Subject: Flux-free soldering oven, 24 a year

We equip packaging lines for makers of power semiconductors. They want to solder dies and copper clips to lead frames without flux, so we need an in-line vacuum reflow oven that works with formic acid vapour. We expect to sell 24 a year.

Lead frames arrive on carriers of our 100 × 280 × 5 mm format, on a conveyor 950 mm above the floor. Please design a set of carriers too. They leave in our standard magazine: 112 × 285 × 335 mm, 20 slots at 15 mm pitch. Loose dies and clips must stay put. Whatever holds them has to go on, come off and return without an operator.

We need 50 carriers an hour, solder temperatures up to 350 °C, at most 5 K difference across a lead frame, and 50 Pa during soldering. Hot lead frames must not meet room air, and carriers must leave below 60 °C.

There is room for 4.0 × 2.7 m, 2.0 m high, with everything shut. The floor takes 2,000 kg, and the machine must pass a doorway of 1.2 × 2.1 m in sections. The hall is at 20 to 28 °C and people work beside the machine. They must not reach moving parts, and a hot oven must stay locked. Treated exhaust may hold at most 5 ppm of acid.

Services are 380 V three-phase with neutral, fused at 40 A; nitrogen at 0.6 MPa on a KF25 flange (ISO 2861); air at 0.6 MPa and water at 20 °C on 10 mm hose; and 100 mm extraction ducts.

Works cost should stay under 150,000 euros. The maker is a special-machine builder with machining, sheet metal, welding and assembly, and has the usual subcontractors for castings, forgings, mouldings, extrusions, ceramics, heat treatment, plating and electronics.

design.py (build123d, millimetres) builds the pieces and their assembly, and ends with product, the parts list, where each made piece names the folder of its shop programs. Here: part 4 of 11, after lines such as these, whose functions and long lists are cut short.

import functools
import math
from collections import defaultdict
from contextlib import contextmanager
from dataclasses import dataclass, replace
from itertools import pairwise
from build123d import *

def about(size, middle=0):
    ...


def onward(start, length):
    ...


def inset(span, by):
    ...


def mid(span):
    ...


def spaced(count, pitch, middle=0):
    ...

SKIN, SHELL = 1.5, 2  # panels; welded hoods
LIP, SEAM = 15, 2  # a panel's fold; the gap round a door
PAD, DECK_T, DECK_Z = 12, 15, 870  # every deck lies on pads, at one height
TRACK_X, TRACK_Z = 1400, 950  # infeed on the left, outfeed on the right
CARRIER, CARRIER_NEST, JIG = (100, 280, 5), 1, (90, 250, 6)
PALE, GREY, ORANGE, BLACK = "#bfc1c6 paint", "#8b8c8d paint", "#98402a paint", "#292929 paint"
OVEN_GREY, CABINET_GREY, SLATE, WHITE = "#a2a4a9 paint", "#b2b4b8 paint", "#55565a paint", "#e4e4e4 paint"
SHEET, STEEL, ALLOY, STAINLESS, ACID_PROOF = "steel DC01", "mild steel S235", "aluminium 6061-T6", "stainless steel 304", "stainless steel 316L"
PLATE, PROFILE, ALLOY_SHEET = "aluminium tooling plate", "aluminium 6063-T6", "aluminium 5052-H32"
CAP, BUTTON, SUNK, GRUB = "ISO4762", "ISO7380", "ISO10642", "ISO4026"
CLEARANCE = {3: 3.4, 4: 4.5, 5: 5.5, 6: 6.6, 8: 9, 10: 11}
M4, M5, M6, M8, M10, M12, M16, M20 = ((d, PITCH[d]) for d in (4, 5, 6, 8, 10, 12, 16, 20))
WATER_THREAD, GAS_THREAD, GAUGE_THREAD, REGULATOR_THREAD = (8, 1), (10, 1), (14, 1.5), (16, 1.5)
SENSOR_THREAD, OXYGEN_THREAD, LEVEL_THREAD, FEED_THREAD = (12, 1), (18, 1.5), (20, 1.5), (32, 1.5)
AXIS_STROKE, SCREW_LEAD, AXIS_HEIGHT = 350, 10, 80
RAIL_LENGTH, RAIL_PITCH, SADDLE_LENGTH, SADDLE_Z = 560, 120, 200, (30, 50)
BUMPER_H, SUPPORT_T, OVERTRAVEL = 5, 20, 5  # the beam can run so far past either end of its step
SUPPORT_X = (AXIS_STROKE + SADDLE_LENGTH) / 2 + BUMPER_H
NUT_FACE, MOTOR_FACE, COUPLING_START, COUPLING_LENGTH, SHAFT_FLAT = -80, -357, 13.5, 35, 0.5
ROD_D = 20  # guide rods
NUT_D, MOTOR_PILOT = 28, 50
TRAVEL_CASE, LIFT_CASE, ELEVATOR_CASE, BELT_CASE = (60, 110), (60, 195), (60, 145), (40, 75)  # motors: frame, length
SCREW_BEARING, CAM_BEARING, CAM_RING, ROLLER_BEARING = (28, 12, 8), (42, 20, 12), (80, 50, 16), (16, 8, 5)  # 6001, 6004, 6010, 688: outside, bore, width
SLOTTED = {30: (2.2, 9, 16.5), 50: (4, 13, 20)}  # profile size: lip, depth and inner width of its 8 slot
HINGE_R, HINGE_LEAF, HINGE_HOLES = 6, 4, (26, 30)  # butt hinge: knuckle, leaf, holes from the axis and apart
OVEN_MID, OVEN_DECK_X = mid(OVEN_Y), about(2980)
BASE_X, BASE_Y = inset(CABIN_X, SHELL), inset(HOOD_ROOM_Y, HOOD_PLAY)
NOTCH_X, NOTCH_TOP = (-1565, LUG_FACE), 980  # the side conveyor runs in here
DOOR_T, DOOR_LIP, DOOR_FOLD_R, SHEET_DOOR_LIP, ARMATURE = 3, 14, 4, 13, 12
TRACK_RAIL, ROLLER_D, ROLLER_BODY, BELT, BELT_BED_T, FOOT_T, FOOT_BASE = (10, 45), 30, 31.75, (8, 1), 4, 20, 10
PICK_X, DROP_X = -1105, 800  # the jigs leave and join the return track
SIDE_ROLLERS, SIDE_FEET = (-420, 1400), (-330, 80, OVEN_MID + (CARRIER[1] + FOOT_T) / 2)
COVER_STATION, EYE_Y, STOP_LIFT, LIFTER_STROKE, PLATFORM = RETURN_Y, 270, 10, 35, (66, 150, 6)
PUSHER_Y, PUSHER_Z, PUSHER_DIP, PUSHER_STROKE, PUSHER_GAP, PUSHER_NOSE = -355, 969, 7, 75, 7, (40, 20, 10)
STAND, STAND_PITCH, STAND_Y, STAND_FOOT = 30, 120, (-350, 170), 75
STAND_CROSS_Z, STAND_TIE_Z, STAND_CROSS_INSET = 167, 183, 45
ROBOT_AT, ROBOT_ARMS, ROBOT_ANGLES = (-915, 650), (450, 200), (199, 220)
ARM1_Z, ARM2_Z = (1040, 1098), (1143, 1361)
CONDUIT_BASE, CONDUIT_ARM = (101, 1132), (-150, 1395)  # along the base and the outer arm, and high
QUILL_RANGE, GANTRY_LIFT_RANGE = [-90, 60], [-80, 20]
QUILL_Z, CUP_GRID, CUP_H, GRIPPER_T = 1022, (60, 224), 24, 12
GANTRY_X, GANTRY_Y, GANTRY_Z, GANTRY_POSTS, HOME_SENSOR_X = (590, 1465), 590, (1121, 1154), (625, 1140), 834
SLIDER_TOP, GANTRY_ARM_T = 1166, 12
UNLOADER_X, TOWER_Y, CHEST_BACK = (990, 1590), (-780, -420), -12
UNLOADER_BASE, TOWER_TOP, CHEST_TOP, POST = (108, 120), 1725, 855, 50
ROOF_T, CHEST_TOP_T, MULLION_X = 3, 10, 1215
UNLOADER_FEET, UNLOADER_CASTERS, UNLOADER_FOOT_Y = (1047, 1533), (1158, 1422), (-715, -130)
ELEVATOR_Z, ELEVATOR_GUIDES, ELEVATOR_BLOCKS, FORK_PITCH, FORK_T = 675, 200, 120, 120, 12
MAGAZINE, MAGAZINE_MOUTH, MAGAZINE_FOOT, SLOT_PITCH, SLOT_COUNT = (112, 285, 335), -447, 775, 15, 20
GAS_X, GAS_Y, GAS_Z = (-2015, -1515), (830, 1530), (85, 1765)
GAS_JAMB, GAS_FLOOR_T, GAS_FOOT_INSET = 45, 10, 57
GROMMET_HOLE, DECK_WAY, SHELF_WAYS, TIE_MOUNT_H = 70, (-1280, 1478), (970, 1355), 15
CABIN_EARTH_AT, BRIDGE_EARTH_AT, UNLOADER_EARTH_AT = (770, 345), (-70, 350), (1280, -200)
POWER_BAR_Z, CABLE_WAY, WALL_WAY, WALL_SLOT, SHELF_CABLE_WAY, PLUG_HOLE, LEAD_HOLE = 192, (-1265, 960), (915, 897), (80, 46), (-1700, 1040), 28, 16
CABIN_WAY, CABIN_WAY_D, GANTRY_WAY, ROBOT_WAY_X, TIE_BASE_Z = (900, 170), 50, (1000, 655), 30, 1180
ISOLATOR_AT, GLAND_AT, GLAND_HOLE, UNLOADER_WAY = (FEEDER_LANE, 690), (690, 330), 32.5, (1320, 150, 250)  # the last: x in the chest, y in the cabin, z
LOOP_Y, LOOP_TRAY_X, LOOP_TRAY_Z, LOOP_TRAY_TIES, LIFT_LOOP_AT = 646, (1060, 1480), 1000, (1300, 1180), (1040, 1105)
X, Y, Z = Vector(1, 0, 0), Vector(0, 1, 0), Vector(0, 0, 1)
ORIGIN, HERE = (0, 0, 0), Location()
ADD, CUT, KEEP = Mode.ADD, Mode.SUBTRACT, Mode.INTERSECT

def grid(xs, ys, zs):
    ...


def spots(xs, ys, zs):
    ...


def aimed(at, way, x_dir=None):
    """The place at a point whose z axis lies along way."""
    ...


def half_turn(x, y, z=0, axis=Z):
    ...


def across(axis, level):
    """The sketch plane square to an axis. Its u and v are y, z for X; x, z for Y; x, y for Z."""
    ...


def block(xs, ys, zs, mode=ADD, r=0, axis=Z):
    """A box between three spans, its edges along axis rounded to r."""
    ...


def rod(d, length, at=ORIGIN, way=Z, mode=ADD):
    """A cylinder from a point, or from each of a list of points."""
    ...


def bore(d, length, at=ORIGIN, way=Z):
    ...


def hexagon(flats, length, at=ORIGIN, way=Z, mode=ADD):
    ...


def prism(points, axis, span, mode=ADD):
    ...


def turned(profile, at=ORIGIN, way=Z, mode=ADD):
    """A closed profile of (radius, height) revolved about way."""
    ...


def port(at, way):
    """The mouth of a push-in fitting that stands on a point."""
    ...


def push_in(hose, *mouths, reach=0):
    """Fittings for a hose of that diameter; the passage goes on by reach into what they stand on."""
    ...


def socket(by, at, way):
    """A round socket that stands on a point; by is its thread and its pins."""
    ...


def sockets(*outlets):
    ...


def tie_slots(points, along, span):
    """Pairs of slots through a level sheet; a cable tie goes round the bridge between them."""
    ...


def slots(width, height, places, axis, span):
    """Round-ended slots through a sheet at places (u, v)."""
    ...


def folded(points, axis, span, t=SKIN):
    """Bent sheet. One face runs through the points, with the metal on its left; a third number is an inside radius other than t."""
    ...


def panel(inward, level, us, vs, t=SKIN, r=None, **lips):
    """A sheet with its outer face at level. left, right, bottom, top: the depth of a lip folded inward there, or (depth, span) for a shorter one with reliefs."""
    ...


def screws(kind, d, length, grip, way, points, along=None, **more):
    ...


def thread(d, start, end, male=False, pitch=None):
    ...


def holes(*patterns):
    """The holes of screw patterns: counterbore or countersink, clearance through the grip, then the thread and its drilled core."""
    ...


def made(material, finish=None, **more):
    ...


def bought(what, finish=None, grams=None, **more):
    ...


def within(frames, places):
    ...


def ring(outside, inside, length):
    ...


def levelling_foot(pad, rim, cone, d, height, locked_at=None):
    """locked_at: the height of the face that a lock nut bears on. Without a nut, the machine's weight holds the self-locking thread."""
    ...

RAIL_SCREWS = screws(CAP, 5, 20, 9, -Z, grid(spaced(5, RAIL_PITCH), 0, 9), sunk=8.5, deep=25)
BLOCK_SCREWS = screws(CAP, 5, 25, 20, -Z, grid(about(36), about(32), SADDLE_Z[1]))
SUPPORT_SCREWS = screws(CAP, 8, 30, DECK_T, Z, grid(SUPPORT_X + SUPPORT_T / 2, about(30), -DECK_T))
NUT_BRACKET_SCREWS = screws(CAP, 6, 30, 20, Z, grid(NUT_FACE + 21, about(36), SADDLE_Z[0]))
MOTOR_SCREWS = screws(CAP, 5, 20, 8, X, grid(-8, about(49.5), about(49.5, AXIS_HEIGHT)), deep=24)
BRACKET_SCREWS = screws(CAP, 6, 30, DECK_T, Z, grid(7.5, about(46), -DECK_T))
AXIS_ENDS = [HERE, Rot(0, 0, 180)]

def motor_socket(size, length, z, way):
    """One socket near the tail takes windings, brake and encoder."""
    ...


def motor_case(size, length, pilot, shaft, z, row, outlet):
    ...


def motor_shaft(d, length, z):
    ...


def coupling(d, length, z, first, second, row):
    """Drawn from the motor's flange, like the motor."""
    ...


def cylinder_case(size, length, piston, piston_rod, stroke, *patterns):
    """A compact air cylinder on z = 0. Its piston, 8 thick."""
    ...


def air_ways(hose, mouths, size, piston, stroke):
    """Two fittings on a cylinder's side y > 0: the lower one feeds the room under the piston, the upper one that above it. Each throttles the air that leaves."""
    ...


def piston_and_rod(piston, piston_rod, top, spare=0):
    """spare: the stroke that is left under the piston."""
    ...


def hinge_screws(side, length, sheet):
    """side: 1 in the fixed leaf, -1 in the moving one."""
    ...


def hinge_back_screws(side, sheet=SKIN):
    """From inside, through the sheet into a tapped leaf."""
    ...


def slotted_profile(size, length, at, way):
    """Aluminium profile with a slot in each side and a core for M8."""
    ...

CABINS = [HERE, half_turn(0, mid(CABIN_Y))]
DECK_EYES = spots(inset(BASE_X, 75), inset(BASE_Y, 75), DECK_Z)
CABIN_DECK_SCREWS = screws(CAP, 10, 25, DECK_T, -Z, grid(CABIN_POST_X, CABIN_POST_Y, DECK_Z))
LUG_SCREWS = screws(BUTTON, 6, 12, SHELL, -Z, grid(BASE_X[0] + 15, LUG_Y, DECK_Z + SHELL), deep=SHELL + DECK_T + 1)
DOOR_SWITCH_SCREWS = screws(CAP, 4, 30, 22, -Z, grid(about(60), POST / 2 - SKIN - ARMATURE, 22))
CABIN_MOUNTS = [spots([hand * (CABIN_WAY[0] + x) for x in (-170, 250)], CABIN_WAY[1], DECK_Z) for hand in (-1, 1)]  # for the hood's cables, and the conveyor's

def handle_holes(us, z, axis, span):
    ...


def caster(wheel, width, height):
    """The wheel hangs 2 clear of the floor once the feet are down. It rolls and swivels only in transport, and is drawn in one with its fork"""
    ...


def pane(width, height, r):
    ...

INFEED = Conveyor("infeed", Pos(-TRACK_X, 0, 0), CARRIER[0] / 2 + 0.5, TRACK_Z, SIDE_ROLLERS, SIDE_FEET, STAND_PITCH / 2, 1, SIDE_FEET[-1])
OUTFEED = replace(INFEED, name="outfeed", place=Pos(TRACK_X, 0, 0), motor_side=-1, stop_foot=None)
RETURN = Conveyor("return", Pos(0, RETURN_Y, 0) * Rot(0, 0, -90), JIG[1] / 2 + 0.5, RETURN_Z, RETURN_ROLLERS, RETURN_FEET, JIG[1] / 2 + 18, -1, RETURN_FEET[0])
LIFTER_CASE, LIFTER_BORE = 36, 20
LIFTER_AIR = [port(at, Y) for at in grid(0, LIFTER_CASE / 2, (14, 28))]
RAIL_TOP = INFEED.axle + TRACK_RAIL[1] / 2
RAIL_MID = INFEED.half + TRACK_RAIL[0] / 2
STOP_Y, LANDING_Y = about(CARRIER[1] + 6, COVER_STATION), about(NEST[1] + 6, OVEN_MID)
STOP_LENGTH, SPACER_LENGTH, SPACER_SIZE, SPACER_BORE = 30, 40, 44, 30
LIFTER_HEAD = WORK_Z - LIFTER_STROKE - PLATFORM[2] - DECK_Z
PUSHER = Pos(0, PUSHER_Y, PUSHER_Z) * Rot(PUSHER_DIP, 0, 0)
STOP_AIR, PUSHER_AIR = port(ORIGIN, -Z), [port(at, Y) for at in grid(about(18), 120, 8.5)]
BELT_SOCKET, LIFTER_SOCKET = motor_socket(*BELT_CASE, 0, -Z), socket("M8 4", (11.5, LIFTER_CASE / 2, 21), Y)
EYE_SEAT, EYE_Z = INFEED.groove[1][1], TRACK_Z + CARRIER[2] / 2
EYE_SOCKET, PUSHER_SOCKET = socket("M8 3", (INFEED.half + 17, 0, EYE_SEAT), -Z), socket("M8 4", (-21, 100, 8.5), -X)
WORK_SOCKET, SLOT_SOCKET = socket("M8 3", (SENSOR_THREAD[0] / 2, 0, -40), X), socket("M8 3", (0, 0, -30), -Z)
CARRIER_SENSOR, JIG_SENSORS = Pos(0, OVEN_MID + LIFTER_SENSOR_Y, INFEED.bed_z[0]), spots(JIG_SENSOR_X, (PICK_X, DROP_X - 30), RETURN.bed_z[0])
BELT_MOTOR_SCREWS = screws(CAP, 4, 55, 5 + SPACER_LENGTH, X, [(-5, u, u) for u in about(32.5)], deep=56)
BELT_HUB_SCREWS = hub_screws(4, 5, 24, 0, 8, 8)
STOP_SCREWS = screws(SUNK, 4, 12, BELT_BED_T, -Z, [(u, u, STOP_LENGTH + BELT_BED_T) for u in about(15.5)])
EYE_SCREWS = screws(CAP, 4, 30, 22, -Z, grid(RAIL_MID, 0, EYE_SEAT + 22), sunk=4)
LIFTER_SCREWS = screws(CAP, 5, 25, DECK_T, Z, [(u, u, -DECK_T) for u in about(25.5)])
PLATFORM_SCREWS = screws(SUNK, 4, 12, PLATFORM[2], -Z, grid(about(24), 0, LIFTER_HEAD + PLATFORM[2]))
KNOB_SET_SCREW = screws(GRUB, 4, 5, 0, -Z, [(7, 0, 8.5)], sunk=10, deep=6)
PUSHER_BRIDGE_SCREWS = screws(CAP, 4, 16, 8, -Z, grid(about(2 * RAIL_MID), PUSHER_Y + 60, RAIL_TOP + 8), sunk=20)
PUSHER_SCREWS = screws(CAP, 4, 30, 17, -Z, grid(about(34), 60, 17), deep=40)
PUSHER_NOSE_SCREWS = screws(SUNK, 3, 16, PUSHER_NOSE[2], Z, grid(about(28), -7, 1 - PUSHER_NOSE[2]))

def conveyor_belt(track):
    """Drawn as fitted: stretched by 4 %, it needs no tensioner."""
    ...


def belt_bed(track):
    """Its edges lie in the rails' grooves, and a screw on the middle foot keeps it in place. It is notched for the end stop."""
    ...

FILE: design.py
@bought("elastic antistatic flat belt 8 x 1 x 3590, cut from the roll and welded in place", "black rubber", 36, material="rubber PU")
def make_side_conveyor_belt():
    return conveyor_belt(INFEED)


@bought("elastic antistatic flat belt 8 x 1 x 4090, cut from the roll and welded in place", "black rubber", 41, material="rubber PU")
def make_return_belt():
    return conveyor_belt(RETURN)


@made(ALLOY_SHEET, "aluminium")
def make_side_conveyor_bed():
    with BuildPart() as part:
        belt_bed(INFEED)
        block(about(PLATFORM[0] + 3), about(PLATFORM[1] + 3, OVEN_MID), INFEED.bed_z, CUT, 6)
        bore(8, BELT_BED_T, grid(0, STOP_Y, INFEED.bed_z[0]))
        bore(SENSOR_THREAD[0], BELT_BED_T, CARRIER_SENSOR.position)
        holes(STOP_SCREWS.on(*spots(0, STOP_Y, INFEED.bed_z[0] - STOP_LENGTH)))
    return part.part


@made(ALLOY_SHEET, "aluminium")
def make_return_bed():
    with BuildPart() as part:
        belt_bed(RETURN)
        bore(SENSOR_THREAD[0], BELT_BED_T, [seat.position for seat in JIG_SENSORS])
    return part.part


@bought("BEARING 688")
def make_roller_bearing_outer():
    return ring(ROLLER_BEARING[0], 10.7, ROLLER_BEARING[2])


@bought("BEARING 688")
def make_roller_bearing_inner():
    return ring(10.6, *ROLLER_BEARING[1:])


@made(ALLOY, "aluminium")
def make_motor_spacer():
    with BuildPart() as part:
        block((0, SPACER_LENGTH), about(SPACER_SIZE), about(SPACER_SIZE))
        bore(SPACER_BORE, SPACER_LENGTH, way=X)
        slots(24, 12, [(COUPLING_START + 12, 0)], Z, (0, 22))  # the key reaches the coupling here
        holes(BELT_MOTOR_SCREWS)
    return part.part


@bought("beam coupling 19 x 24, bores 8", "aluminium", 13, threads=BELT_HUB_SCREWS.threads())
def make_belt_coupling():
    return coupling(19, 24, 0, 8, 8, BELT_HUB_SCREWS)


@bought("servo motor 40 frame, 220 V 100 W, 0.32 N m", BLACK, 450)
def make_belt_motor():
    return motor_case(*BELT_CASE, 30, 8, 0, BELT_MOTOR_SCREWS, BELT_SOCKET)


@bought("servo motor 40 frame, 220 V 100 W, 0.32 N m", "steel", 18)
def make_belt_motor_shaft():
    return motor_shaft(8, 25, 0)


@made(ALLOY, "aluminium")
def make_hand_knob():
    with BuildPart() as part:
        turned([(4.02, 1), (18, 1, 1), (18, 17, 3), (4.02, 17)], way=X)
        holes(KNOB_SET_SCREW)
    return part.part


@bought("compact stop cylinder 12 x 10, air, spring return", "aluminium", 45, threads=STOP_SCREWS.threads())
def make_stop_cylinder():
    with BuildPart() as part:
        add(cylinder_case(25, STOP_LENGTH, 12, 6, STOP_LIFT, STOP_SCREWS))
        push_in(4, STOP_AIR, reach=5)
        bore(1.5, 25, (0, 0, STOP_LIFT + 12), Y)  # the spring's room breathes
    return part.part


@bought("compact stop cylinder 12 x 10, air, spring return", "chrome", 10)
def make_stop_pin():
    with BuildPart() as part:
        piston_and_rod(12, 6, STOP_LENGTH + BELT_BED_T)
    return part.part


@bought("light barrier head, beam 2, 24 V 20 mA", "black plastic", 20)
def make_light_barrier():
    """Sunk in the rail, it looks at the edge of a carrier that stands at the stop."""
    with BuildPart() as part:
        block(onward(INFEED.half, 22), about(24), onward(EYE_SEAT, 26), r=3)
        bore(3, 0.5, (INFEED.half, 0, EYE_Z), X)  # lens
        sockets(EYE_SOCKET)
        holes(EYE_SCREWS)
    return part.part


def barrel_sensor(nose, tail):
    """It looks along z, and its lock nut bears on z = 0."""
    rod(SENSOR_THREAD[0], nose + tail, (0, 0, -tail))
    hexagon(17, 4, way=-Z)
    bore(8, 0.5, (0, 0, nose), -Z)  # lens


@bought("diffuse light sensor M12 x 1 with lock nut, range 10, 24 V 20 mA", "nickel", 30, threads=[thread(12, ORIGIN, (0, 0, BELT_BED_T), True, SENSOR_THREAD[1])])
def make_work_sensor():
    """Looks up through a bed, for a carrier on a lifter or a jig at either end of the return track"""
    with BuildPart() as part:
        barrel_sensor(BELT_BED_T, 34)
        block(about(SENSOR_THREAD[0]), about(SENSOR_THREAD[0]), (-46, -34), r=1)
        sockets(WORK_SOCKET)
    return part.part


@bought("laser distance sensor M12 x 1 with lock nut, range 150, 24 V 30 mA", "nickel", 30, threads=[thread(12, ORIGIN, (0, 0, FOOT_T), True, SENSOR_THREAD[1])])
def make_slot_sensor():
    """As the elevator runs past, it finds the magazine, its free slots and any carrier that stands out"""
    with BuildPart() as part:
        barrel_sensor(FOOT_T, 30)
        sockets(SLOT_SOCKET)
    return part.part


@bought("guided compact air cylinder 20 x 35 with two exhaust throttles and reed switches", "aluminium", 190, threads=LIFTER_SCREWS.threads())
def make_lifter_cylinder():
    with BuildPart() as part:
        add(cylinder_case(LIFTER_CASE, LIFTER_HEAD - 8, LIFTER_BORE, 10, LIFTER_STROKE, LIFTER_SCREWS))
        air_ways(4, LIFTER_AIR, LIFTER_CASE, LIFTER_BORE, LIFTER_STROKE)
        sockets(LIFTER_SOCKET)
        bore(5.06, LIFTER_HEAD, [(u, -u, 5) for u in about(25.5)])
    return part.part


@bought("guided compact air cylinder 20 x 35 with two exhaust throttles and reed switches", "steel", 70, threads=replace(PLATFORM_SCREWS, deep=12).threads())
def make_lifter_head():
    with BuildPart() as part:
        piston_and_rod(LIFTER_BORE, 10, LIFTER_HEAD)
        rod(5, LIFTER_HEAD - 8, [(u, -u, 8) for u in about(25.5)])
        block(about(LIFTER_CASE), about(LIFTER_CASE), onward(LIFTER_HEAD, -6), r=3)
        holes(PLATFORM_SCREWS)
    return part.part


@made(ALLOY, "aluminium")
def make_lifter_platform():
    with BuildPart() as part:
        block(about(PLATFORM[1]), about(PLATFORM[0]), onward(LIFTER_HEAD, PLATFORM[2]), r=5)
        holes(PLATFORM_SCREWS)
    return part.part


@made(ALLOY, "aluminium")
def make_pusher_bridge():
    """Its sloping top lets the finger dip behind a carrier as it goes out"""
    ys, slope = about(60, PUSHER_Y + 60), math.tan(math.radians(PUSHER_DIP))
    with BuildPart() as part:
        prism([(ys[0], RAIL_TOP), (ys[1], RAIL_TOP), *[(y, PUSHER_Z + (y - PUSHER_Y) * slope) for y in ys[::-1]]], X, about(2 * RAIL_MID + 14))
        block(about(2 * INFEED.half), ys, onward(RAIL_TOP, PUSHER_GAP), CUT)
        holes(PUSHER_BRIDGE_SCREWS, PUSHER_SCREWS.on(PUSHER))
    return part.part


@bought("twin-rod air cylinder 10 x 75 with end plate, two exhaust throttles and reed switches", "aluminium", 210)
def make_pusher_cylinder():
    with BuildPart() as part:
        block(about(42), (0, 120), (0, 17))
        bore(6.06, 10, grid(about(18), 0, 8.5), Y)
        bore(10, PUSHER_STROKE + 8, grid(about(18), 10, 8.5), Y)
        push_in(4, *PUSHER_AIR, reach=10)
        bore(2, 30, (-9, 120, 8.5), -Y)  # one fitting feeds the rooms behind the pistons
        bore(2, 9, (0, 111.5, 8.5), X)  # the other, by a low channel, those before them
        bore(3, 8.5, grid(0, (11.5, 111.5), 1.5))
        bore(2, 100, (0, 11.5, 3), Y)
        bore(2, 18, grid(-9, (11.5, PUSHER_STROKE + 16.5), 8.5), X)
        sockets(PUSHER_SOCKET)
        holes(PUSHER_SCREWS)
    return part.part


@bought("twin-rod air cylinder 10 x 75 with end plate, two exhaust throttles and reed switches", "steel", 70, threads=PUSHER_NOSE_SCREWS.threads())
def make_pusher_finger():
    with BuildPart() as part:
        block(about(40), (-12, -2), (1, 16))
        rod(6, PUSHER_STROKE + 12, grid(about(18), -2, 8.5), Y)
        rod(9.94, 8, grid(about(18), PUSHER_STROKE + 10, 8.5), Y)
        holes(PUSHER_NOSE_SCREWS)
    return part.part


@made(ALLOY, "aluminium")
def make_pusher_nose():
    """Pushes a carrier home while the cylinder's end plate stays outside the magazine"""
    with BuildPart() as part:
        block(about(PUSHER_NOSE[0]), onward(-1, -PUSHER_NOSE[1]), onward(1, -PUSHER_NOSE[2]))
        holes(PUSHER_NOSE_SCREWS)
    return part.part


@made("graphite", "#3a3a3c plastic")
def make_carrier():
    with BuildPart() as part:
        block(about(CARRIER[0]), about(CARRIER[1]), (0, CARRIER[2]), r=5)
        block(about(JIG[0] + 2), about(JIG[1] + 2), onward(CARRIER[2], -CARRIER_NEST), CUT, 4)  # takes the lead frame and its jig
    return part.part


@made("titanium grade 2", "stainless steel")
def make_cover_jig():
    with BuildPart() as part:
        block(about(JIG[0]), about(JIG[1]), (0, JIG[2]), r=4)
        slots(70, 22, [(0, y) for y in spaced(6, 32)], Z, (0, JIG[2]))
    return part.part


# The stand is drawn about the infeed's middle line
STAND_TWICE = [HERE, half_turn(0, mid(STAND_Y))]
STAND_X, STAND_TOP = about(STAND_PITCH), DECK_Z - STAND / 2


def profile_screws(size, way, ends):
    """Each passes through one profile into the core of another that begins at the point."""
    grip = size / 2 - 3
    return screws(CAP, 8, 5 * round(grip / 5) + 20, grip, way, [Vector(end) - way * grip for end in ends], sunk=size - grip)


STAND_LEG_SCREWS = profile_screws(STAND, -Z, grid(STAND_X, STAND_Y, DECK_Z - STAND))
STAND_CROSS_AT = [(y, STAND_CROSS_Z) for y in STAND_Y] + [(y, STAND_TOP) for y in inset(STAND_Y, STAND_CROSS_INSET)]
STAND_CROSS_SCREWS = profile_screws(STAND, X, [(STAND_X[0] + STAND / 2, *at) for at in STAND_CROSS_AT]).on(*STAND_TWICE)
STAND_TIE_SCREWS = profile_screws(STAND, Y, grid(STAND_X, STAND_Y[0] + STAND / 2, STAND_TIE_Z)).on(*STAND_TWICE)
STAND_FOOT_THREADS = screws(GRUB, 8, 25, 0, Z, grid(STAND_X, STAND_Y, STAND_FOOT), deep=30)
CROSS_PIECE_SCREWS = profile_screws(STAND, X, [(STAND_X[0] + STAND / 2, 0, 0)]).on(*AXIS_ENDS)


def stand_leg(x):
    with BuildPart() as part:
        slotted_profile(STAND, DECK_Z - STAND - STAND_FOOT, (x, STAND_Y[0], STAND_FOOT), Z)
        holes(STAND_LEG_SCREWS, STAND_CROSS_SCREWS, STAND_TIE_SCREWS, STAND_FOOT_THREADS)
    return part.part


@made(PROFILE, "aluminium")
def make_stand_leg_left():
    return stand_leg(STAND_X[0])


@made(PROFILE, "aluminium")
def make_stand_leg_right():
    return stand_leg(STAND_X[1])


@made(PROFILE, "aluminium")
def make_stand_top_rail():
    with BuildPart() as part:
        slotted_profile(STAND, STAND_Y[1] - STAND_Y[0] + STAND, (STAND_X[0], STAND_Y[0] - STAND / 2, STAND_TOP), Y)
        holes(STAND_LEG_SCREWS, STAND_CROSS_SCREWS)
    return part.part


@made(PROFILE, "aluminium")
def make_stand_tie():
    with BuildPart() as part:
        slotted_profile(STAND, STAND_Y[1] - STAND_Y[0] - STAND, (STAND_X[0], STAND_Y[0] + STAND / 2, STAND_TIE_Z), Y)
        holes(STAND_TIE_SCREWS)
    return part.part


@made(PROFILE, "aluminium")
def make_stand_cross_piece():
    with BuildPart() as part:
        slotted_profile(STAND, STAND_PITCH - STAND, (STAND_X[0] + STAND / 2, 0, 0), X)
        holes(CROSS_PIECE_SCREWS)
    return part.part


@bought("levelling foot M8 x 75 with anchor plate 66", WHITE, 190, threads=[thread(8, (0, 0, 32), (0, 0, 100), True)])
def make_stand_foot():
    with BuildPart() as part:
        turned([(0, 0), (33, 0), (33, 3), (20, 3), (20, 22, 6), (4, 25), (4, 100), (0, 100)])
        hexagon(13, 8, (0, 0, 23))
    return part.part


# ==== Robot, gantry and their gripper ====
ROBOT = "four-axis SCARA robot, reach 650, payload 5 kg, servo motors with strain wave gears, built-in controller and vacuum line, 220 V 800 W"
SHOULDER = Pos(*ROBOT_AT) * Rot(0, 0, ROBOT_ANGLES[0])

ELBOW = SHOULDER * Pos(ROBOT_ARMS[0], 0, 0) * Rot(0, 0, ROBOT_ANGLES[1] - ROBOT_ANGLES[0])
WRIST = Pos((ELBOW * Pos(ROBOT_ARMS[1], 0, 0)).position)
GANTRY_HEAD = Pos(TRACK_X, COVER_STATION, 0)
GANTRY_STROKE = TRACK_X - DROP_X
GANTRY_AXIS = "ball screw linear actuator 60 x 33, stroke 600, lead 10, with servo motor 220 V 200 W"
GANTRY_LIFT = "electric rod actuator 50, stroke 100, lead 6, hollow rod, with braked servo motor 220 V 100 W"

ROBOT_SCREWS = screws(CAP, 8, 30, 15, -Z, grid((-65, 125), about(130), DECK_Z + 15))
GRIPPER_SET_SCREW = screws(GRUB, 6, 10, 0, -X, [(19, 0, QUILL_Z + GRIPPER_T / 2)], sunk=6, deep=11)
GANTRY_POST_SCREWS = screws(CAP, 8, 30, DECK_T, Z, grid(0, about(36), DECK_Z - DECK_T))
GANTRY_SCREWS = screws(CAP, 5, 16, 4.5, -Z, grid(0, about(30), GANTRY_Z[0] + 4.5), sunk=29)
GANTRY_PLACES = spots(GANTRY_POSTS, GANTRY_Y, 0)
GANTRY_ARM_SCREWS = screws(CAP, 5, 20, GANTRY_ARM_T, -Z, grid(about(50, TRACK_X), about(30, GANTRY_Y), SLIDER_TOP + GANTRY_ARM_T))
GANTRY_LIFT_SCREWS = screws(CAP, 5, 20, 10, -Z, grid(about(62), about(62), SLIDER_TOP + GANTRY_ARM_T + 10), deep=23)
HOME_SENSOR_SCREWS = screws(CAP, 4, 12, 6, Y, grid(about(20, HOME_SENSOR_X), GANTRY_Y - 36, mid(GANTRY_Z)), sunk=4)
LOOP_TRAY_SCREWS = screws(BUTTON, 5, 10, SHELL, -Y, grid(about(32, GANTRY_POSTS[1]), GANTRY_Y + 30 + SHELL, LOOP_TRAY_Z + 28))
LOOP_TIE_X = mid((DROP_X, TRACK_X))

# The robot's lines come in from below
ROBOT_INLETS = grid(about(36, ROBOT_WAY_X), about(36), DECK_Z)
ROBOT_VACUUM = port(ROBOT_INLETS[0], -Z)
ROBOT_POWER, ROBOT_BUS, ROBOT_STOP = (socket(by, at, -Z) for by, at in zip(("M12 power 3", "M12 4", "M12 5"), ROBOT_INLETS[1:]))
GANTRY_SOCKET, HOME_SOCKET = socket("M17 9", (GANTRY_X[1] + 70, GANTRY_Y, mid(GANTRY_Z) - 30), -Z), socket("M8 3", (HOME_SENSOR_X, GANTRY_Y - 35, GANTRY_Z[0] + 1), -Z)
GANTRY_LIFT_SOCKET, GANTRY_VACUUM = socket("M17 9", (0, 25, SLIDER_TOP + 265), Y), port((0, 25, SLIDER_TOP + 195), Y)
CUP_MOUTH = port((0, 5, -7), Y)
CUPS = [Pos(x, y, QUILL_Z) * Rot(0, 0, 180 * (y > 0)) for x, y, _ in grid(about(CUP_GRID[0]), about(CUP_GRID[1]), 0)]
DISTRIBUTOR, DISTRIBUTOR_MOUTHS = aimed((0, 0, QUILL_Z), -Z), [port((x, way.Y * 9, 7), way) for x in about(10) for way in (Y, -Y)]


@made(STEEL, BLACK)
def make_load_deck():
    with BuildPart() as part:
        block(inset(BASE_X, 1), inset(BASE_Y, 1), onward(DECK_Z, -DECK_T), r=5)
        bore(90, DECK_T, (ROBOT_AT[0] + ROBOT_WAY_X, ROBOT_AT[1], DECK_Z), -Z)  # the robot's plugs
        bore(CABIN_WAY_D, DECK_T, (-CABIN_WAY[0], CABIN_WAY[1], DECK_Z), -Z)  # cables and their mounts
        bore(M6[0], DECK_T, [mount.position for mount in CABIN_MOUNTS[0]], -Z)
        bore(M12[0], DECK_T, [place.position for place in DECK_EYES], -Z)  # for eye bolts
        holes(CABIN_DECK_SCREWS, LUG_SCREWS, RETURN.foot_screws(), ROBOT_SCREWS.on(Pos(*ROBOT_AT)))
    return part.part


@made(STEEL, BLACK)
def make_unload_deck():
    with BuildPart() as part:
        block([-x for x in inset(BASE_X, 1)], inset(BASE_Y, 1), onward(DECK_Z, -DECK_T), r=5)
        bore(CABIN_WAY_D, DECK_T, [(*CABIN_WAY, DECK_Z), (*GANTRY_WAY, DECK_Z)], -Z)  # cables, plugs and mounts
        bore(PLUG_HOLE, DECK_T, RETURN.plug_way, -Z)
        bore(LEAD_HOLE, DECK_T, (HOME_SENSOR_X, GANTRY_Y, DECK_Z), -Z)
        bore(M6[0], DECK_T, [mount.position for mount in CABIN_MOUNTS[1]], -Z)
        bore(M12[0], DECK_T, [place.position for place in within(CABINS[1], DECK_EYES)], -Z)  # for eye bolts
        holes(CABIN_DECK_SCREWS.on(CABINS[1]), LUG_SCREWS.on(CABINS[1]), RETURN.foot_screws(), GANTRY_POST_SCREWS.on(*GANTRY_PLACES))
    return part.part


@bought(ROBOT, "#3a3a3a paint", 8500)
def make_robot_base():
    with BuildPart() as part:
        block((-80, 140), about(160), onward(DECK_Z, 15), r=12)
        block((-55, 135), about(110), (DECK_Z, ARM1_Z[0] - 0.1), r=40)
        rod(44, CONDUIT_BASE[1] - DECK_Z, (CONDUIT_BASE[0], 0, DECK_Z))
        sockets(ROBOT_POWER, ROBOT_BUS, ROBOT_STOP)
        push_in(6, ROBOT_VACUUM)
        bore(70.1, 20, (0, 0, ARM1_Z[0]), -Z)
        holes(ROBOT_SCREWS)
    return part.part


@bought(ROBOT, "#3a3a3a paint", 4200)
def make_robot_inner_arm():
    with BuildPart() as part:
        block((-55, ROBOT_ARMS[0] + 55), about(110), ARM1_Z, r=55)
        fillet(part.edges().group_by(Axis.Z)[-1], 8)
        turned([(0, 0), (45, 0), (43, 17, 4), (0, 17)], (0, 0, ARM1_Z[1]))
        rod(70, 19.9, (0, 0, ARM1_Z[0]), -Z)
        bore(60.1, 20, (ROBOT_ARMS[0], 0, ARM1_Z[1]), -Z)
    return part.part


@bought(ROBOT, "#3a3a3a paint", 6300)
def make_robot_outer_arm():
    xs, (low, top) = (CONDUIT_ARM[0] - 48, ROBOT_ARMS[1] + 48), ARM2_Z
    with BuildPart() as part:
        block(xs, about(96), ARM2_Z, r=48)
        prism([(xs[0], top), (-50, top, 400), (xs[1], top - 80), (xs[1], top + 10), (xs[0], top + 10)], Y, about(100), CUT)
        rod(44, top - 50 - low, (ROBOT_ARMS[1], 0, low))
        rod(76, low - ARM1_Z[1] - 0.1, (0, 0, low), -Z)
        rod(60, low - ARM1_Z[1] + 19.9, (0, 0, low), -Z)
        rod(48, CONDUIT_ARM[1] - low, (CONDUIT_ARM[0], 0, low))
        block(about(56, -76), about(30), (low, top + 14), r=4)  # sockets for the gripper's air and signals
        rod(20, 30, (-72, 0, top))
        block(about(30, -70), about(26), (top + 22, top + 46), r=4)
        rod(20, 24, (CONDUIT_ARM[0] - 38, 32, low))  # boss of the cover's screw
        bore(ROD_D + 0.06, top - low, (ROBOT_ARMS[1], 0, low))
        bore(50.1, 50, (ROBOT_ARMS[1], 0, low))
    return part.part


@bought(ROBOT, "steel", 600)
def make_robot_spline_nut():
    return ring(50, ROD_D + 0.04, 49.9)


QUILL_THREAD = [thread(GAS_THREAD[0], (0, 0, QUILL_Z), (0, 0, QUILL_Z + 12), pitch=GAS_THREAD[1])]


def quill(top):
    """Its flat takes the gripper's set screw, and its bore brings the vacuum."""
    rod(ROD_D, top - QUILL_Z, (0, 0, QUILL_Z))
    bore(GAS_THREAD[0], 12, (0, 0, QUILL_Z))
    bore(8, top - QUILL_Z - 10, (0, 0, QUILL_Z))
    block((ROD_D / 2 - 1, ROD_D), about(ROD_D), about(8, QUILL_Z + GRIPPER_T / 2), CUT)


@bought(ROBOT, "steel", 900, threads=QUILL_THREAD)
def make_robot_quill():
    with BuildPart() as part:
        quill(ARM2_Z[1] - QUILL_RANGE[0] - 35)
        rod(34, 10, grid(0, 0, (ARM2_Z[0] - QUILL_RANGE[1] - 10, ARM2_Z[1] - 50 - QUILL_RANGE[0])))  # stop collars
    return part.part


@made(ALLOY, "aluminium")
def make_gripper_plate():
    x, y = CUP_GRID[0] / 2 + 10, CUP_GRID[1] / 2
    side = [(x, -y - 10, 6), (x, 10 - y, 6), (24, 22 - y, 8), (24, y - 22, 8), (x, y - 10, 6), (x, y + 10, 6)]
    with BuildPart() as part:
        prism(side + [(-u, -v, r) for u, v, r in side], Z, onward(QUILL_Z, GRIPPER_T))
        bore(ROD_D + 0.02, GRIPPER_T, (0, 0, QUILL_Z))
        bore(5, GRIPPER_T, grid(about(CUP_GRID[0]), about(CUP_GRID[1]), QUILL_Z))
        holes(GRIPPER_SET_SCREW)
    return part.part


@bought("suction cup 20, conductive silicone, on an M5 holder with side fitting", "black rubber", 14, threads=[thread(5, ORIGIN, (0, 0, 8), True)])
def make_suction_cup():
    with BuildPart() as part:
        turned([(0, 8), (2.5, 8), (2.5, 0), (6, 0), (6, -14), (4, -16), (10, -CUP_H), (8.5, -CUP_H), (0, 5 - CUP_H)])
        push_in(4, CUP_MOUTH, reach=5)
        bore(3.5, CUP_H, (0, 0, -4), -Z)
    return part.part


@bought("four-way distributor M10 x 1, for 4 hose", "nickel", 30, threads=[thread(GAS_THREAD[0], ORIGIN, (0, 0, -9), True, GAS_THREAD[1])])
def make_vacuum_distributor():
    """Screwed into the end of a quill"""
    with BuildPart() as part:
        rod(GAS_THREAD[0], 9, way=-Z)
        block(about(20), about(18), (0, 14))
        push_in(4, *DISTRIBUTOR_MOUTHS, reach=9)
        bore(4, 14, (-7, 0, 7), X)
        bore(6, 19, (0, 0, -9))
    return part.part


@made(ALLOY, BLACK)
def make_gantry_post():
    with BuildPart() as part:
        block(about(50), about(60), (DECK_Z, GANTRY_Z[0]))
        holes(GANTRY_POST_SCREWS, GANTRY_SCREWS, LOOP_TRAY_SCREWS.on(GANTRY_PLACES[1].inverse()))
    return part.part


@made(SHEET, BLACK)
def make_loop_tray():
    """The gantry's cable loop rolls out in this trough, behind the axis and under the window"""
    front, back, foot = GANTRY_Y + 30, 2 * LOOP_Y - GANTRY_Y - 30, LOOP_TRAY_Z - SHELL
    with BuildPart() as part:
        folded([(front, foot + 40), (front, foot), (back, foot), (back, foot + 25)], X, LOOP_TRAY_X, SHELL)
        tie_slots(grid((LOOP_TIE_X, *LOOP_TRAY_TIES), LOOP_Y, 0), X, (foot, LOOP_TRAY_Z))
        holes(LOOP_TRAY_SCREWS)
    return part.part


@bought(GANTRY_AXIS, "blackened steel", 6800, threads=HOME_SENSOR_SCREWS.threads())
def make_gantry_axis():
    with BuildPart() as part:
        block(GANTRY_X, about(60, GANTRY_Y), GANTRY_Z)
        block(onward(GANTRY_X[1], 100), about(60, GANTRY_Y), about(60, mid(GANTRY_Z)), r=6, axis=X)
        block((DROP_X - 40, TRACK_X + 40), about(42.1, GANTRY_Y), (GANTRY_Z[0] + 10, GANTRY_Z[1]), CUT)
        sockets(GANTRY_SOCKET)
        holes(GANTRY_SCREWS.on(*GANTRY_PLACES), HOME_SENSOR_SCREWS)
    return part.part


@bought(GANTRY_AXIS, "steel", 600, threads=GANTRY_ARM_SCREWS.threads())
def make_gantry_slider():
    with BuildPart() as part:
        block(about(80, TRACK_X), about(42, GANTRY_Y), (GANTRY_Z[0] + 10.05, SLIDER_TOP))
        holes(GANTRY_ARM_SCREWS)
    return part.part


@bought("diffuse light sensor with background suppression, range 20, 24 V 20 mA", "#9a9a9a plastic", 25)
def make_home_sensor():
    """Looks up for the gantry's arm, which passes 13 above its lens"""
    with BuildPart() as part:
        block(about(33, HOME_SENSOR_X), onward(GANTRY_Y - 30, -10), inset(GANTRY_Z, 1), r=2, axis=Y)
        bore(6, 0.5, (HOME_SENSOR_X, HOME_SOCKET.mouth.position.Y, GANTRY_Z[1] - 1), -Z)  # lens
        sockets(HOME_SOCKET)
        holes(HOME_SENSOR_SCREWS)
    return part.part


@made(ALLOY, "aluminium")
def make_gantry_arm():
    with BuildPart() as part:
        block(about(80, TRACK_X), (COVER_STATION - 40, LOOP_Y + 20), onward(SLIDER_TOP, GANTRY_ARM_T), r=6)
        bore(CLEARANCE[5], GANTRY_ARM_T, grid(TRACK_X, about(20, LOOP_Y), SLIDER_TOP))  # for the loop's cable tie
        bore(ROD_D + 4, GANTRY_ARM_T, (TRACK_X, COVER_STATION, SLIDER_TOP))
        holes(GANTRY_ARM_SCREWS, GANTRY_LIFT_SCREWS.on(GANTRY_HEAD))
    return part.part


@bought(GANTRY_LIFT, BLACK, 1500)
def make_gantry_lift():
    foot = SLIDER_TOP + GANTRY_ARM_T
    with BuildPart() as part:
        block(about(74), about(74), onward(foot, 10), r=5)
        block(about(50), about(50), onward(foot, 280), r=6)
        sockets(GANTRY_LIFT_SOCKET)
        push_in(6, GANTRY_VACUUM)
        bore(ROD_D + 0.06, 40, (0, 0, foot))
        block(about(30.1), about(30.1), onward(foot + 40, 120), CUT)
        holes(GANTRY_LIFT_SCREWS)
    return part.part


@bought(GANTRY_LIFT, "chrome", 380, threads=QUILL_THREAD)
def make_gantry_rod():
    head = SLIDER_TOP + GANTRY_ARM_T + 40 - GANTRY_LIFT_RANGE[0]
    with BuildPart() as part:
        quill(head)
        block(about(30), about(30), onward(head, 20))
    return part.part


# ==== Magazine unloader ====
TOWER_X = inset(UNLOADER_X, SHELL)
KNOCKOUT_D, KNOCKOUT_WEB, KNOCKOUT_AT = 32, 2, (-550, 215)
TOWER_POST_X, TOWER_POST_Y = inset(TOWER_X, POST / 2), inset(TOWER_Y, POST / 2)
TOWER_BAY, TOWER_Z = inset(TOWER_X, POST), (UNLOADER_BASE[1], TOWER_TOP - ROOF_T)
TOWER_RAIL_Z = inset(TOWER_Z, POST / 2)
TOWER_FRAMES = spots(0, (0, TOWER_POST_Y[1] - TOWER_POST_Y[0]), 0)
CHEST_POST_Y = inset((TOWER_Y[1] + 3, CHEST_BACK), POST / 2)
CHEST_POST_TOP = CHEST_TOP - CHEST_TOP_T
SLOT_LIP = SLOTTED[POST][0]
STRIP_X, OPENING_Z = (TOWER_BAY[0], MULLION_X - POST / 2), inset(TOWER_Z, POST + SEAM)
MAGAZINE_DOOR_X = inset((MULLION_X + POST / 2, TOWER_BAY[1]), SEAM)
MAGAZINE_LIGHT, MAGAZINE_LIGHT_Z, MAGAZINE_HANDLE_Z = (190, 560), 1240, 880
MAGAZINE_HINGES = spots(TOWER_POST_X[1] - HINGE_HOLES[0], TOWER_Y[0] - HINGE_R, inset(OPENING_Z, 110))
MAGAZINE_SWITCH = Pos(MAGAZINE_DOOR_X[0] + 70, TOWER_Y[0] + SKIN + ARMATURE, TOWER_Z[0] + POST)
ELEVATOR = aimed((MULLION_X - POST / 2, mid(TOWER_Y), ELEVATOR_Z), X, Z)
ELEVATOR_RAILS = spots(0, about(ELEVATOR_GUIDES), 0)
ELEVATOR_SOCKET = motor_socket(*ELEVATOR_CASE, AXIS_HEIGHT, -Y)
MAGAZINE_AT = Pos(TRACK_X, MAGAZINE_MOUTH - MAGAZINE[1] / 2, MAGAZINE_FOOT)
SHELF_Z = (MAGAZINE_FOOT - 9, MAGAZINE_FOOT + 3)
FORK_ROOT = MULLION_X - POST / 2 + SADDLE_Z[1]
FORKS = spots(0, about(FORK_PITCH, mid(TOWER_Y)), 0)
TUNNEL_X, TUNNEL_Y, TUNNEL_TOP = about(220, TRACK_X), (TOWER_Y[1] + 6, -175), 1004

TOWER_RAIL_SCREWS = profile_screws(POST, X, grid(TOWER_BAY[0], TOWER_POST_Y[0], TOWER_RAIL_Z)).on(HERE, half_turn(mid(TOWER_X), TOWER_POST_Y[0]))
TOWER_OVER = half_turn(0, TOWER_POST_Y[0], mid(TOWER_Z), X)
MULLION_SCREWS = profile_screws(POST, Z, [(MULLION_X, TOWER_POST_Y[0], TOWER_Z[0] + POST)]).on(HERE, TOWER_OVER)
UNLOADER_BASE_SCREWS = screws(SUNK, 8, 25, 12, Z, grid(TOWER_POST_X, (*TOWER_POST_Y, *CHEST_POST_Y), UNLOADER_BASE[0]))
ROOF_SCREWS = screws(BUTTON, 8, 20, ROOF_T, -Z, grid(TOWER_POST_X, TOWER_POST_Y, TOWER_TOP))
CHEST_TOP_SCREWS = screws(SUNK, 8, 25, CHEST_TOP_T, -Z, grid(TOWER_POST_X, CHEST_POST_Y, CHEST_TOP))
ELEVATOR_PLATE_SCREWS = screws(CAP, 8, 25, DECK_T + SLOT_LIP, X, grid(MULLION_X - POST / 2 - DECK_T, TOWER_POST_Y, about(560, ELEVATOR_Z - 20)), Z)
FORK_SCREWS = screws(CAP, 6, 35, 20, X, grid(FORK_ROOT - 20, 0, about(120, ELEVATOR_Z)))
SHELF_SCREWS = screws(SUNK, 5, 16, 9, -Z, grid(about(80, TRACK_X), 0, MAGAZINE_FOOT))
TUNNEL_SCREWS = screws(BUTTON, 5, 10, SKIN, -Z, grid(inset(TUNNEL_X, -14), mid(TUNNEL_Y), CHEST_TOP + SKIN), deep=13)
MAGAZINE_HINGE_SCREWS = hinge_screws(1, 16, SLOT_LIP).on(*MAGAZINE_HINGES)
MAGAZINE_SWITCH_SCREWS = replace(DOOR_SWITCH_SCREWS, grip=22 + SLOT_LIP).on(MAGAZINE_SWITCH)
PACKER_SCREWS = OUTFEED.foot_screws(SIDE_FEET[:1], 35, FOOT_BASE + DECK_Z - CHEST_TOP)


def slot_screws(way, points):
    return screws(BUTTON, 5, 12, SKIN + SLOT_LIP, way, points, Z)


FLANK_FIXINGS = [(TOWER_POST_Y[0], 260), (TOWER_POST_Y[0], 940), (TOWER_POST_Y[0], 1620), (TOWER_POST_Y[1], 1620), (CHEST_POST_Y[1], 490)]
FLANK_SCREWS = [slot_screws(way, [(x, *at) for at in FLANK_FIXINGS]) for x, way in zip(inset(TOWER_X, -SKIN), (X, -X))]
STRIP_SCREWS = [slot_screws(way, grid(x, TOWER_POST_Y[0], (230, 1500))) for x, way in zip(inset(STRIP_X, SKIN), (-X, X))]
TOWER_BACK_SCREWS = slot_screws(-Y, grid(TOWER_POST_X, TOWER_Y[1] + SKIN, (920, 1620)))
CHEST_BACK_SCREWS = slot_screws(-Y, grid(TOWER_POST_X, CHEST_BACK + SKIN, (220, 740)))


@made(PLATE, "aluminium")
def make_unloader_base():
    with BuildPart() as part:
        block(UNLOADER_X, (TOWER_Y[0], CHEST_BACK + SHELL), UNLOADER_BASE, r=3)
        bore(M16[0], 12, grid((*UNLOADER_FEET, *UNLOADER_CASTERS), UNLOADER_FOOT_Y, UNLOADER_BASE[0]))
        bore(M6[0], 12, (*UNLOADER_EARTH_AT, UNLOADER_BASE[0]))
        holes(UNLOADER_BASE_SCREWS)
    return part.part


@bought("levelling foot M16 x 85, pad 82", "zinc steel", 600, threads=[thread(16, (0, 0, 52), (0, 0, 120), True)])
def make_unloader_foot():
    return levelling_foot(82, 22, 36, 16, UNLOADER_BASE[1])


@bought("swivel caster 80 x 36, stem M16, 150 kg", "blackened steel", 720, threads=[thread(16, (0, 0, 108), (0, 0, 120), True)])
def make_small_caster():
    return caster(80, 36, UNLOADER_BASE[0])


@made(PROFILE, "#9a9a98 paint")
def make_tower_post():
    with BuildPart() as part:
        slotted_profile(POST, TOWER_Z[1] - TOWER_Z[0], (TOWER_POST_X[0], TOWER_POST_Y[0], TOWER_Z[0]), Z)
        holes(TOWER_RAIL_SCREWS, UNLOADER_BASE_SCREWS, ROOF_SCREWS)
    return part.part


@made(PROFILE, "#9a9a98 paint")
def make_tower_rail():
    with BuildPart() as part:
        slotted_profile(POST, TOWER_BAY[1] - TOWER_BAY[0], (TOWER_BAY[0], TOWER_POST_Y[0], TOWER_RAIL_Z[0]), X)
        holes(TOWER_RAIL_SCREWS, MULLION_SCREWS)
    return part.part


@made(PROFILE, "#9a9a98 paint")
def make_tower_mullion():
    with BuildPart() as part:
        slotted_profile(POST, TOWER_Z[1] - TOWER_Z[0] - 2 * POST, (MULLION_X, TOWER_POST_Y[0], TOWER_Z[0] + POST), Z)
        holes(MULLION_SCREWS)
    return part.part


@made(PROFILE, "#9a9a98 paint")
def make_chest_post():
    with BuildPart() as part:
        slotted_profile(POST, CHEST_POST_TOP - TOWER_Z[0], (TOWER_POST_X[0], CHEST_POST_Y[0], TOWER_Z[0]), Z)
        holes(UNLOADER_BASE_SCREWS, CHEST_TOP_SCREWS)
    return part.part


@made(ALLOY_SHEET, "#9a9a98 paint")
def make_tower_roof():
    with BuildPart() as part:
        block(TOWER_X, TOWER_Y, onward(TOWER_TOP, -ROOF_T), r=2)
        holes(ROOF_SCREWS)
    return part.part


@made(PLATE, "aluminium")
def make_chest_top():
    with BuildPart() as part:
        block(TOWER_X, (TOWER_Y[1] + 0.5, CHEST_BACK), (CHEST_POST_TOP, CHEST_TOP), r=2)
        holes(CHEST_TOP_SCREWS, PACKER_SCREWS, TUNNEL_SCREWS)
    return part.part


@made(ALLOY, "aluminium")
def make_conveyor_packer():
    with BuildPart() as part:
        block(about(STAND_PITCH + 20, TRACK_X), about(FOOT_T, SIDE_FEET[0]), (CHEST_TOP, DECK_Z))
        holes(PACKER_SCREWS)
    return part.part


@made(SHEET, PALE)
def make_unloader_flank():
    (front, back), foot = TOWER_Y, TOWER_Z[0] + 1
    with BuildPart() as part:
        prism([(front, foot), (CHEST_BACK, foot), (CHEST_BACK, CHEST_TOP, 2), (back, CHEST_TOP, 2), (back, TOWER_TOP, 2), (front, TOWER_TOP, 2)], X, onward(TOWER_X[0], -SKIN))
        holes(FLANK_SCREWS[0])
        with BuildSketch(across(X, TOWER_X[0])) as knockout:  # for a cable, held by two webs
            with Locations(KNOCKOUT_AT):
                Circle(KNOCKOUT_D / 2)
                Circle(KNOCKOUT_D / 2 - KNOCKOUT_WEB, mode=CUT)
                Rectangle(KNOCKOUT_WEB, 2 * KNOCKOUT_D, mode=CUT)
        extrude(knockout.sketch, SKIN, dir=-X, mode=CUT)
    return part.part


@made(SHEET, PALE)
def make_tower_back():
    ys = onward(TOWER_Y[1], SKIN)
    with BuildPart() as part:
        block(TOWER_X, ys, (CHEST_TOP + 1, TOWER_TOP))
        block(inset(TUNNEL_X, 5), ys, (CHEST_TOP, TUNNEL_TOP), CUT)
        holes(TOWER_BACK_SCREWS)
    return part.part


@made(SHEET, PALE)
def make_chest_back():
    with BuildPart() as part:
        block(TOWER_X, onward(CHEST_BACK, SKIN), (TOWER_Z[0] + 1, CHEST_TOP))
        bore(GROMMET_HOLE, SKIN, (UNLOADER_WAY[0], CHEST_BACK, UNLOADER_WAY[2]), Y)
        holes(CHEST_BACK_SCREWS)
    return part.part


@made(SHEET, PALE)
def make_tower_front_panel():
    (left, right), y = STRIP_X, TOWER_Y[0] + 2
    with BuildPart() as part:
        folded([(left, y + 33), (left, y), (right, y), (right, y + 33)], Z, OPENING_Z)
        block((right - 4, right), (y + 8, y + 33), about(760, ELEVATOR_Z - 20), CUT)  # clears the elevator's plate
        holes(*STRIP_SCREWS)
    return part.part


@made(SHEET, PALE)
def make_magazine_door():
    ys, x = onward(TOWER_Y[0], SKIN), mid(MAGAZINE_DOOR_X)
    with BuildPart() as part:
        panel(Y, TOWER_Y[0], MAGAZINE_DOOR_X, OPENING_Z, **dict.fromkeys(("left", "right", "bottom", "top"), SHEET_DOOR_LIP))
        block(about(MAGAZINE_LIGHT[0], x), ys, about(MAGAZINE_LIGHT[1], MAGAZINE_LIGHT_Z), CUT, 20, Y)
        handle_holes([x - 60], MAGAZINE_HANDLE_Z, Y, ys)
        holes(hinge_back_screws(-1).on(*MAGAZINE_HINGES))
    return part.part


@made("acrylic", "smoked clear")
def make_magazine_pane():
    return pane(*MAGAZINE_LIGHT, 20)


@made(SHEET, PALE)
def make_pusher_guard():
    left, right = TUNNEL_X
    with BuildPart() as part:
        folded([(left - 25, CHEST_TOP), (left, CHEST_TOP), (left, TUNNEL_TOP), (right, TUNNEL_TOP), (right, CHEST_TOP), (right + 25, CHEST_TOP)], Y, TUNNEL_Y)
        holes(TUNNEL_SCREWS)
    return part.part


@made(SHEET, PALE)
def make_outfeed_tunnel():
    """Closes the track from the pusher's guard to the cabin, under the swing of its door"""
    (left, right), front, roof = TUNNEL_X, TUNNEL_Y[1], NOTCH_TOP - SEAM - SKIN
    step_x, root = inset(TUNNEL_X, 2 * SKIN), front + 2 * SKIN + 0.5
    with BuildPart() as part:
        folded([(left, CHEST_TOP), (left, roof), (right, roof), (right, CHEST_TOP)], Y, (front, -SEAM))
        block(inset(TUNNEL_X, -SKIN), (front, root), (roof - 2 * SKIN, NOTCH_TOP), CUT)
        folded([(front, TUNNEL_TOP + SKIN), (front, roof), (root, roof)], X, step_x)
    return part.part


@made(PLATE, "aluminium")
def make_elevator_plate():
    with BuildPart() as part:
        block((MOTOR_FACE - 8, SUPPORT_X + SUPPORT_T + 10), about(TOWER_POST_Y[1] - TOWER_POST_Y[0] + 28), (-DECK_T, 0), r=4)
        holes(RAIL_SCREWS.on(*ELEVATOR_RAILS), SUPPORT_SCREWS.on(*AXIS_ENDS), BRACKET_SCREWS.on(Pos(MOTOR_FACE, 0, 0)), ELEVATOR_PLATE_SCREWS.on(ELEVATOR.inverse()))
    return part.part


@made(ALLOY, "aluminium")
def make_elevator_saddle():
    with BuildPart() as part:
        block(about(SADDLE_LENGTH), about(ELEVATOR_GUIDES + 48), SADDLE_Z, r=6)
        holes(BLOCK_SCREWS.on(*spots(about(ELEVATOR_BLOCKS), about(ELEVATOR_GUIDES), 0)), NUT_BRACKET_SCREWS, FORK_SCREWS.on(*FORKS).on(ELEVATOR.inverse()))
    return part.part


@made(ALLOY, "aluminium")
def make_elevator_fork():
    tip, top = TRACK_X + 65, SHELF_Z[0]
    with BuildPart() as part:
        prism([(FORK_ROOT, ELEVATOR_Z - 80), (FORK_ROOT + 30, ELEVATOR_Z - 80, 10), (tip, top - 25, 10), (tip, top), (FORK_ROOT, top)], Y, about(FORK_T))
        holes(FORK_SCREWS, SHELF_SCREWS)
    return part.part


@made(ALLOY, "aluminium")
def make_magazine_shelf():
    x, y, _ = MAGAZINE_AT.position
    with BuildPart() as part:
        block(about(MAGAZINE[0] + 20, x), about(MAGAZINE[1] + 6, y), SHELF_Z, r=4)
        block(about(MAGAZINE[0] + 0.6, x), about(MAGAZINE[1] + 0.6, y), (MAGAZINE_FOOT, SHELF_Z[1]), CUT, 4)
        holes(SHELF_SCREWS.on(*FORKS))
    return part.part


@bought("slot magazine, 20 slots at 15 for 100 x 280", "aluminium", 1900, material=PROFILE)
def make_magazine():
    ys = about(MAGAZINE[1])
    with BuildPart() as part:
        block(about(MAGAZINE[0]), ys, (0, MAGAZINE[2]), r=4)
        block(about(CARRIER[0] - 8), ys, (6, MAGAZINE[2] - 6), CUT)
        with Locations(*grid(0, 0, [29.5 + k * SLOT_PITCH for k in range(SLOT_COUNT)])):
            Box(CARRIER[0] + 1.5, MAGAZINE[1], 9, mode=CUT)
    return part.part


@bought("servo motor 60 frame, 220 V 400 W, 1.27 N m, absolute encoder, brake 24 V", BLACK, 1600)
def make_elevator_motor():
    return motor_case(*ELEVATOR_CASE, MOTOR_PILOT, 14, AXIS_HEIGHT, MOTOR_SCREWS, ELEVATOR_SOCKET)


@bought("servo motor 60 frame, 220 V 400 W, 1.27 N m, absolute encoder, brake 24 V", "steel", 60)
def make_elevator_motor_shaft():
    return motor_shaft(14, 30, AXIS_HEIGHT)


# ==== Gas cabinet ====
GAS_ROOM_X, GAS_ROOM_Y = inset(GAS_X, SHELL), inset(GAS_Y, SHELL)
GAS_FLOOR = GAS_Z[0] + GAS_FLOOR_T
GAS_FEET = grid(inset(GAS_X, GAS_FOOT_INSET), inset(GAS_Y, GAS_FOOT_INSET), 0)
GAS_DOOR_Y, GAS_DOOR_Z = inset(GAS_Y, GAS_JAMB + SEAM), (GAS_FLOOR + SEAM, GAS_Z[1] - SHELL - SEAM)
GAS_HINGES = [aimed(point, -Z, Y) for point in grid(GAS_X[0] - HINGE_R, GAS_DOOR_Y[1] + SEAM / 2, inset(GAS_DOOR_Z, 200))]
GAS_SWITCH = Pos(GAS_X[0] + SKIN + ARMATURE, GAS_DOOR_Y[0] + 110, GAS_FLOOR) * Rot(0, 0, -90)
GAS_HANDLE = (GAS_DOOR_Y[0] + 100, 1000)
